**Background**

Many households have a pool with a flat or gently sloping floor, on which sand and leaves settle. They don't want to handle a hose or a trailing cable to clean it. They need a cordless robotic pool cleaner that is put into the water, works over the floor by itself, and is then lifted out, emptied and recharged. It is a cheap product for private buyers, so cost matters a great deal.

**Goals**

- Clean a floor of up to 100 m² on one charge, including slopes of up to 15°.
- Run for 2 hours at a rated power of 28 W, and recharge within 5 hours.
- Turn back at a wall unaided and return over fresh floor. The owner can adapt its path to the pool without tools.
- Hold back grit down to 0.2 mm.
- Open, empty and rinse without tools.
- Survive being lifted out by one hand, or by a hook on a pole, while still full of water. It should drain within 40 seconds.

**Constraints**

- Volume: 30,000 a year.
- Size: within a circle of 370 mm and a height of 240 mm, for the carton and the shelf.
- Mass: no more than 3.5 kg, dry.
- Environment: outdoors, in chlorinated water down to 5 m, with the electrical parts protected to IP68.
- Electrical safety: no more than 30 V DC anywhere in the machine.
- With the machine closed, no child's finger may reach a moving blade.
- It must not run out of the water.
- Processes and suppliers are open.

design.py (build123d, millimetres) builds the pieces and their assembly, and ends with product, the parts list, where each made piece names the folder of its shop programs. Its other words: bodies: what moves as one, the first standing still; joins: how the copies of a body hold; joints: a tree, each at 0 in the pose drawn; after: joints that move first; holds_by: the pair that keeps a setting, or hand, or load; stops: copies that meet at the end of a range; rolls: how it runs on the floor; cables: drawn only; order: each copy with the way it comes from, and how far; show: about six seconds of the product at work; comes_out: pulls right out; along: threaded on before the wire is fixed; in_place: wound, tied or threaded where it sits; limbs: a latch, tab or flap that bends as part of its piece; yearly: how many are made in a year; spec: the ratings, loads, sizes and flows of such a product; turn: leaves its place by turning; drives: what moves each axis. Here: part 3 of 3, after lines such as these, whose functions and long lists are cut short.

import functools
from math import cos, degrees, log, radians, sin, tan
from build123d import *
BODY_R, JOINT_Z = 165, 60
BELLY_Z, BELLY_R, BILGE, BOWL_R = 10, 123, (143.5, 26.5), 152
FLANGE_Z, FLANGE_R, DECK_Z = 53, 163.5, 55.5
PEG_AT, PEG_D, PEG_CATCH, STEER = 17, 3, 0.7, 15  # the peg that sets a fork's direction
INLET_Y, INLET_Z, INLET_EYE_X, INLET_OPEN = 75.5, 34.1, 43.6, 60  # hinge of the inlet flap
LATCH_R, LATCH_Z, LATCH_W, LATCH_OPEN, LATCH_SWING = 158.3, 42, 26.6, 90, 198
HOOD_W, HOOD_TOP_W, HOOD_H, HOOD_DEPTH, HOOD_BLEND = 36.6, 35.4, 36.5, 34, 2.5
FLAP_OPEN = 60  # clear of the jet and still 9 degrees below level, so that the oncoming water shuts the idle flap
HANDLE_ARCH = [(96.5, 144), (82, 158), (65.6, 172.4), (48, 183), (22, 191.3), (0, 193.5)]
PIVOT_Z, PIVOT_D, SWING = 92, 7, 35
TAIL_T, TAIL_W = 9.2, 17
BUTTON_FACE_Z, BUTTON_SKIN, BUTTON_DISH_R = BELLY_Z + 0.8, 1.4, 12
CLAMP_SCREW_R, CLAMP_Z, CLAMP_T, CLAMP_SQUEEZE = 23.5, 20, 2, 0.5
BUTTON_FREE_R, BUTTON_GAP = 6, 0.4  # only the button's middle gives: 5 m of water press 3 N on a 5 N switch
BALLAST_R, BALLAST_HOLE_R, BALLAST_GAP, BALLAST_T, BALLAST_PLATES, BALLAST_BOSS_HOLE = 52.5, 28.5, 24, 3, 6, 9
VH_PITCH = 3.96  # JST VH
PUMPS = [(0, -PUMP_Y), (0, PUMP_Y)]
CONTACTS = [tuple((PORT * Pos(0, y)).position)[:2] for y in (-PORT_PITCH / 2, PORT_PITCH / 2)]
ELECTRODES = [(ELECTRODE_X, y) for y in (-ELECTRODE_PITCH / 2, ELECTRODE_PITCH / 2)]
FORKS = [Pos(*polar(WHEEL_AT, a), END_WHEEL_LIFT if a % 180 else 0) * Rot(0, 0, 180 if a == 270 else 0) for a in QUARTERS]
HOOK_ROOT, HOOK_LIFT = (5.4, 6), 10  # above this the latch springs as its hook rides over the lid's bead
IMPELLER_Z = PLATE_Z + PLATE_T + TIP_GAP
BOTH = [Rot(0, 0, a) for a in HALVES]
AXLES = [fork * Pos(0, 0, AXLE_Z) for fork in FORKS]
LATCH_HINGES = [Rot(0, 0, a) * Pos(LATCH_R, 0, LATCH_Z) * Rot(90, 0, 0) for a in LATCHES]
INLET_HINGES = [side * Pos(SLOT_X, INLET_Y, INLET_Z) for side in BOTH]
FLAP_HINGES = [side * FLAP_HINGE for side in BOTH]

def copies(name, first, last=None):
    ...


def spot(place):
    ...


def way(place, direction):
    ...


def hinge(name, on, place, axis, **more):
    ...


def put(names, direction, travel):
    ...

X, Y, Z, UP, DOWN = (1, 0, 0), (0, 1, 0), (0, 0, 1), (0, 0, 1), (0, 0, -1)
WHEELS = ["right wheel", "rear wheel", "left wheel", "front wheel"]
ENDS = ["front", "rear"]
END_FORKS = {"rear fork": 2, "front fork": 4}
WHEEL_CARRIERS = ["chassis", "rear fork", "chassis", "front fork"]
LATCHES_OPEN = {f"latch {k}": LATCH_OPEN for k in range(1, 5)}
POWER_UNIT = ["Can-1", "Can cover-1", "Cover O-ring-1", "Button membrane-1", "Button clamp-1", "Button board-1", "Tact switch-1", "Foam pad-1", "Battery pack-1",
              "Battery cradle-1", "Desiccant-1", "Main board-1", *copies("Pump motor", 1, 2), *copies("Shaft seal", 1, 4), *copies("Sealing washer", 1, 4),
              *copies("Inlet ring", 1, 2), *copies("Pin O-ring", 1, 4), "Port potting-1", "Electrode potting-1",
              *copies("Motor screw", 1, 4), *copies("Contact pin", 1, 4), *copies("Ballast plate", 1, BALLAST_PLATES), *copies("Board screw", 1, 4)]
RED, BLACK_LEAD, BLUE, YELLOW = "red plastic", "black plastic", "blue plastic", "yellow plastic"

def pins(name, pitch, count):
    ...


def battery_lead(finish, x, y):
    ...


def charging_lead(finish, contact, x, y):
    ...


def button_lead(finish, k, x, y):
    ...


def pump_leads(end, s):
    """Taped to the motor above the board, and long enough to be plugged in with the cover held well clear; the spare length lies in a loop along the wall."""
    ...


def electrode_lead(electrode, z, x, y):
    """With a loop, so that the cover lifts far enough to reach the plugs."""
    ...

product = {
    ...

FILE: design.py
    "bodies": {
        "chassis": ["Chassis-1"],
        "lid": ["Lid-1", "Dome-1", "Pump plate-1", *POWER_UNIT, *copies("Pivot trough", 1, 2), *copies("Long screw", 1, 16), *copies("Screw", 1, 15)],
        "fin": ["Handle-1", *copies("Handle socket", 1, 2), *copies("Magnet", 1, 2), *copies("Magnet potting", 1, 2), *copies("Fin weight", 1, 2), *copies("Screw", 16, 17)],
        **{name: [f"Fork-{k}", f"Axle-{k}"] for name, k in END_FORKS.items()},
        **{name: [f"Wheel-{k}"] for k, name in enumerate(WHEELS, 1)},
        **{f"latch {k}": [f"Latch-{k}"] for k in range(1, 5)},
        **{f"{end} inlet flap": [f"Inlet flap-{k}"] for k, end in enumerate(ENDS[::-1], 1)},
        **{f"{end} outlet flap": [f"Outlet flap-{k}", f"Hinge pin-{k}"] for k, end in enumerate(ENDS, 1)},
        **{f"{end} impeller": [f"{name}-{k}" for name in ("Pump rotor", "Impeller", "Impeller screw")] for k, end in enumerate(ENDS, 1)},
    },
    "joins": [
        *[[f"Axle-{k}", f"Fork-{k}", "snap"] for k in range(1, 5)],
        *[[f"Fork-{k}", "Chassis-1", "snap"] for k in range(1, 5)],
        *[[f"Latch-{k}", "Chassis-1", "snap"] for k in range(1, 5)],
        *[[f"Hinge pin-{k}", f"Outlet flap-{k}", "press"] for k in (1, 2)],
        *[[f"Scraper-{k}", "Chassis-1", "snap"] for k in (1, 2)],
        ["Filter frame-1", "Filter mesh-1", "overmould"],
        ["Collar mesh-1", "Chassis-1", "glue"],
        # The shut lid's ribs and the can's shoulder also hold the filter down
        ["Filter frame-1", "Chassis-1", "rests"],
        *[[f"{name}-{k}", f"Handle socket-{k}", "glue"] for name in ("Magnet", "Fin weight") for k in (1, 2)],
        *[[f"{name}-{k}", f"Magnet potting-{k}", "glue"] for name in ("Handle socket", "Magnet") for k in (1, 2)],
        *[[name, "Can cover-1", "press"] for name in copies("Shaft seal", 1, 4)],
        *[[name, "Can cover-1", "glue"] for name in copies("Inlet ring", 1, 2)],
        ["Pump plate-1", "Dome-1", "glue"],
        *[[name, "Port potting-1", "glue"] for name in ("Can-1", *copies("Contact pin", 1, 2))],
        *[[name, "Electrode potting-1", "glue"] for name in ("Can cover-1", *copies("Contact pin", 3, 4))],
        ["Tact switch-1", "Button board-1", "solder"],
        ["Foam pad-1", "Battery pack-1", "glue"],
        ["Desiccant-1", "Battery cradle-1", "glue"],
    ],
    "joints": [
        # The four latches hold the lid; only once they are open does a hand lift it off
        {"name": "lid", "type": "slide", "on": "chassis", "moves": "lid", "at": [0, 0, JOINT_Z], "axis": list(Z), "range": [0, 70], "after": LATCHES_OPEN, "comes_out": True, "holds_by": "hand"},
        # Under water its weights and its own lift right the fin, and the stream lays it back; in air it falls to a stop
        hinge("fin", "lid", Pos(0, 0, PIVOT_Z), X, range=[-SWING, SWING], holds_by="load"),
        *[hinge(f"{end} impeller", "lid", Pos(x, y, IMPELLER_Z), Z) for end, (x, y) in zip(ENDS, PUMPS)],
        *[hinge(f"{end} outlet flap", "lid", place, (-1, 0, 0), range=[0, FLAP_OPEN], holds_by="load") for end, place in zip(ENDS, FLAP_HINGES)],
        *[hinge(f"{end} inlet flap", "chassis", place, X, range=[0, INLET_OPEN], holds_by="load") for end, place in zip(ENDS[::-1], INLET_HINGES)],
        # A hand clicks each end fork to one of three settings
        *[hinge(name, "chassis", FORKS[k - 1] * Pos(0, 0, DECK_Z), Z, range=[-STEER, STEER], holds_by=[f"Fork-{k}", "Chassis-1"]) for name, k in END_FORKS.items()],
        *[hinge(name, on, place, X) for name, on, place in zip(WHEELS, WHEEL_CARRIERS, AXLES)],
        *[hinge(f"latch {k}", "chassis", place, DOWN, range=[0, LATCH_SWING], after={f"latch {k} hook": HOOK_LIFT}, holds_by=[f"Latch-{k}", "Lid-1"]) for k, place in enumerate(LATCH_HINGES, 1)],
    ],
    "limbs": [
        # A latch bends along its whole back and top, not about one line
        *[{"name": f"latch {k} hook", "of": f"Latch-{k}", "box": [[-5, HOOK_ROOT[1], -LATCH_W], [8, 26, LATCH_W]],
           "at": spot(place * Pos(*HOOK_ROOT)), "axis": way(place, DOWN), "range": [0, HOOK_LIFT]} for k, place in enumerate(LATCH_HINGES, 1)],
        # The button's middle goes straight in, 0.4 to the switch and 0.25 more to click it
        {"name": "button", "of": "Button membrane-1", "box": [[-3, -3, BELLY_Z], [3, 3, CLAMP_Z]],
         "at": [-BUTTON_FREE_R, 0, BUTTON_FACE_Z + BUTTON_SKIN], "axis": [0, -1, 0], "range": [0, 3]},
    ],
    "stops": [
        *[{"joint": "fin", "at": at, "between": ["Handle socket-1", "Pivot trough-1"]} for at in (-SWING, SWING)],
        *[{"joint": f"{end} outlet flap", "at": at, "between": [f"Outlet flap-{k}", "Dome-1"]} for k, end in enumerate(ENDS, 1) for at in (0, FLAP_OPEN)],
        *[{"joint": f"{end} inlet flap", "at": at, "between": [f"Inlet flap-{k}", "Chassis-1"]} for k, end in enumerate(ENDS[::-1], 1) for at in (0, INLET_OPEN)],
    ],
    "drives": [{"joint": f"{end} impeller", "by": [f"Pump motor-{k}", f"Pump rotor-{k}"], "rated": 0.04, "peak": 0.15, "speed": 24600} for k, end in enumerate(ENDS, 1)],
    "rolls": {"along": list(Y), "wheels": [[name, f"Wheel-{k}"] for k, name in enumerate(WHEELS, 1)]},
    # Rails: VBAT, 11.1 V (9 to 12.6) from the pack through J1 and the 6 A fuse F1, 2.5 A with one pump running;
    #   +5V, 20 mA, from VBAT by the regulator U2; CHARGE, 12.6 V 2 A, from the two pins under the can through J2, the ideal diode U4 and Q4, and the switch Q5 back to back with Q4.
    # Front and rear pump: low-side switches Q1 and Q2 (13 A) with shunts, behind the 4 A fuses F2 and F3, by J3 and J4 and two 20 AWG leads each.
    #   U1 reads the shunts and stops a pump that stays below 1.2 A for 0.5 s, as it does in air; only the button then starts either pump.
    # Button, which also stops the pumps, and its lamp: U1 pins 7 and 6, by J5 and three 26 AWG leads.
    # Leak tracks on the button board: across the switch behind 10 kohm, so that water pulls pin 7, an analogue input with 10 kohm to +5V,
    #   only halfway down. U1 then keeps Q1, Q2 and Q5 open until it is reset in repair.
    # Water electrodes: U1 pin 8, by J6 and two 26 AWG leads; a run begins once they have been wet for 10 s. Fin: the linear Hall sensor U3 on the board, U1 pin 11, no cable;
    #   Q3 switches it with the lamp from pin 6, so that it draws nothing while the robot is off.
    "cables": [
        *[battery_lead(finish, *pin) for finish, pin in zip((RED, BLACK_LEAD), pins("battery", VH_PITCH, 3)[1:])],
        *[charging_lead(finish, contact, *pin) for finish, contact, pin in zip((RED, BLACK_LEAD), CONTACTS[::-1], pins("charger", 2.5, 2))],
        *[button_lead(finish, k, *pin) for finish, k, pin in zip((BLUE, YELLOW, BLACK_LEAD), (-1, 0, 1), pins("button", 2, 3))],
        *pump_leads("front", -1),
        *pump_leads("rear", 1),
        *[electrode_lead(electrode, z, *pin) for electrode, z, pin in zip(ELECTRODES, (91.5, 93.3), pins("electrodes", 2, 2))],
    ],
    "order": [
        {"put": ["Chassis-1"]},
        put("Collar mesh-1", UP, 60),
        *[step for k, place in enumerate(FORKS, 1) for step in (
            {"group": f"wheel unit {k}", "steps": [{"put": [f"Fork-{k}"]}, put(f"Wheel-{k}", DOWN, 45), put(f"Axle-{k}", way(place, (-1, 0, 0)), 45)]},
            put(f"@wheel unit {k}", DOWN, 70))],
        put(copies("Scraper", 1, 2), DOWN, 40),
        put(copies("Inlet flap", 1, 2), UP, 40),
        # The frame is moulded onto the mesh, not put on it
        {"group": "filter", "steps": [{"put": ["Filter mesh-1"]}, put("Filter frame-1", UP, 10)]},
        put("@filter", UP, 30),
        {"group": "motor cover", "steps": [
            {"put": ["Can cover-1"]},
            put(copies("Pin O-ring", 3, 4), DOWN, 15),
            put(copies("Contact pin", 3, 4), DOWN, 25),
            {"put": ["Electrode potting-1"], "in_place": "poured"},
            put(["Pump motor-1", "Pump rotor-1"], DOWN, 60),
            put(["Pump motor-2", "Pump rotor-2"], DOWN, 60),
            put(copies("Sealing washer", 1, 4), UP, 25),
            put(copies("Motor screw", 1, 4), UP, 30),
            # The seals go over a fitting sleeve, once the motors' pilots have centred the shafts
            put(copies("Shaft seal", 1, 2), UP, 25),
            put(copies("Shaft seal", 3, 4), UP, 25),
            put(copies("Inlet ring", 1, 2), UP, 25)]},
        {"group": "switch", "steps": [{"put": ["Button board-1"]}, put("Tact switch-1", DOWN, 10)]},
        {"group": "power unit", "steps": [
            {"put": ["Can-1"]},
            put(copies("Pin O-ring", 1, 2), UP, 100),
            put(copies("Contact pin", 1, 2), UP, 100),
            {"put": ["Port potting-1"], "in_place": "poured"},
            put("Button membrane-1", UP, 100),
            put("Button clamp-1", UP, 100),
            put("@switch", UP, 100),
            put(copies("Screw", 9, 11), UP, 100),
            *[put(name, UP, 100) for name in copies("Ballast plate", 1, BALLAST_PLATES)],
            put("Foam pad-1", UP, 80),
            put("Battery pack-1", UP, 80),
            put("Battery cradle-1", UP, 80),
            put(copies("Screw", 12, 15), UP, 85),
            {"put": ["Desiccant-1"], "path": [[1, 0, 0], [0, 0, 70]]},
            put("Main board-1", UP, 35),
            put(copies("Board screw", 1, 4), UP, 40),
            put("Cover O-ring-1", UP, 10),
            put("@motor cover", UP, 40),
            put(copies("Long screw", 5, 16), UP, 25),
            put(copies("Impeller", 1, 2), UP, 20),
            put(copies("Impeller screw", 1, 2), UP, 20)]},
        {"group": "dome", "steps": [
            {"put": ["Dome-1"]},
            *[step for k, place in enumerate(FLAP_HINGES, 1) for step in (put(f"Outlet flap-{k}", way(place, Z), 20), put(f"Hinge pin-{k}", X, 60))],
            put("Pump plate-1", DOWN, 55)]},
        *[{"group": f"socket {k}", "steps": [
            {"put": [f"Handle socket-{k}"]},
            put(f"Magnet-{k}", way(side, Y), 20),
            {"put": [f"Magnet potting-{k}"], "in_place": "poured"}]} for k, side in enumerate(BOTH, 1)],
        {"group": "top", "steps": [
            {"put": ["Lid-1"]},
            put("@dome", UP, 25),
            put(copies("Long screw", 1, 4), DOWN, 95),
            put("@socket 1", DOWN, 70),
            put("@socket 2", DOWN, 70),
            put(copies("Pivot trough", 1, 2), DOWN, 60),
            put(copies("Screw", 1, 4), DOWN, 60),
            *[{"put": [f"Fin weight-{k}"], "path": [way(side, (TAIL_T, 0, 0)), [0, 0, -30]]} for k, side in enumerate(BOTH, 1)],
            put("Handle-1", UP, 80),
            put("@power unit", DOWN, 100),
            put(copies("Screw", 5, 8), DOWN, 60)]},
        put("@top", UP, 70),
        # The latches are snapped in before the lid goes on, hang open, and are shut now
        *[{**put(f"Latch-{k}", DOWN, 15), "turn": {"at": spot(place), "axis": way(place, DOWN), "angle": LATCH_OPEN}} for k, place in enumerate(LATCH_HINGES, 1)],
        # The handle's screws are driven with the fin laid over, so that their heads look out of the wells
        *[{"put": [f"Screw-{k}"], "path": [way(side, (0, 13.8, 0)), [0, 0, 25]]} for k, side in enumerate(BOTH, 16)],
    ],
    "show": [
        {"move": {"rear impeller": 720, "rear outlet flap": FLAP_OPEN, "front inlet flap": 45, "rear inlet flap": 45}, "seconds": 0.6, "steady": True},
        {"move": {"rear impeller": 3600, "fin": -SWING, "roll": -300}, "seconds": 1.8, "steady": True},
        {"move": {"rear outlet flap": 0, "fin": 0}, "seconds": 0.7},
        {"move": {"front impeller": 720, "front outlet flap": FLAP_OPEN}, "seconds": 0.6, "steady": True},
        {"move": {"front impeller": 3600, "fin": SWING, "roll": 0}, "seconds": 1.8, "steady": True},
        {"move": {"front outlet flap": 0, "fin": 0, "front inlet flap": 0, "rear inlet flap": 0}, "seconds": 0.7},
    ],
    "spec": {"size": [330, 330, None], "grams": 3500, "volts": 11.1, "watts": 28, "ip": 68, "depth_m": 5, "run_hours": 2, "use": "outdoor, wet, swimming pool",
             # Lifted out by the handle before its 5.8 litres of water have drained
             "loads": [{"on": "Handle-1", "newtons": 90, "way": list(UP), "at": [0, 0, HANDLE_ARCH[-1][1]]}],
             "flows": [{"of": "water", "bar": 0.03, "in": spot(inlet * Pos(0, 8, -14)), "out": spot(outlet * Pos(0, -HOOD_H / 2, -3)),
                        "open": {f"{end} inlet flap": INLET_OPEN, f"{end} outlet flap": FLAP_OPEN}}
                       for end, inlet, outlet in zip(ENDS, INLET_HINGES[::-1], FLAP_HINGES)]},
}
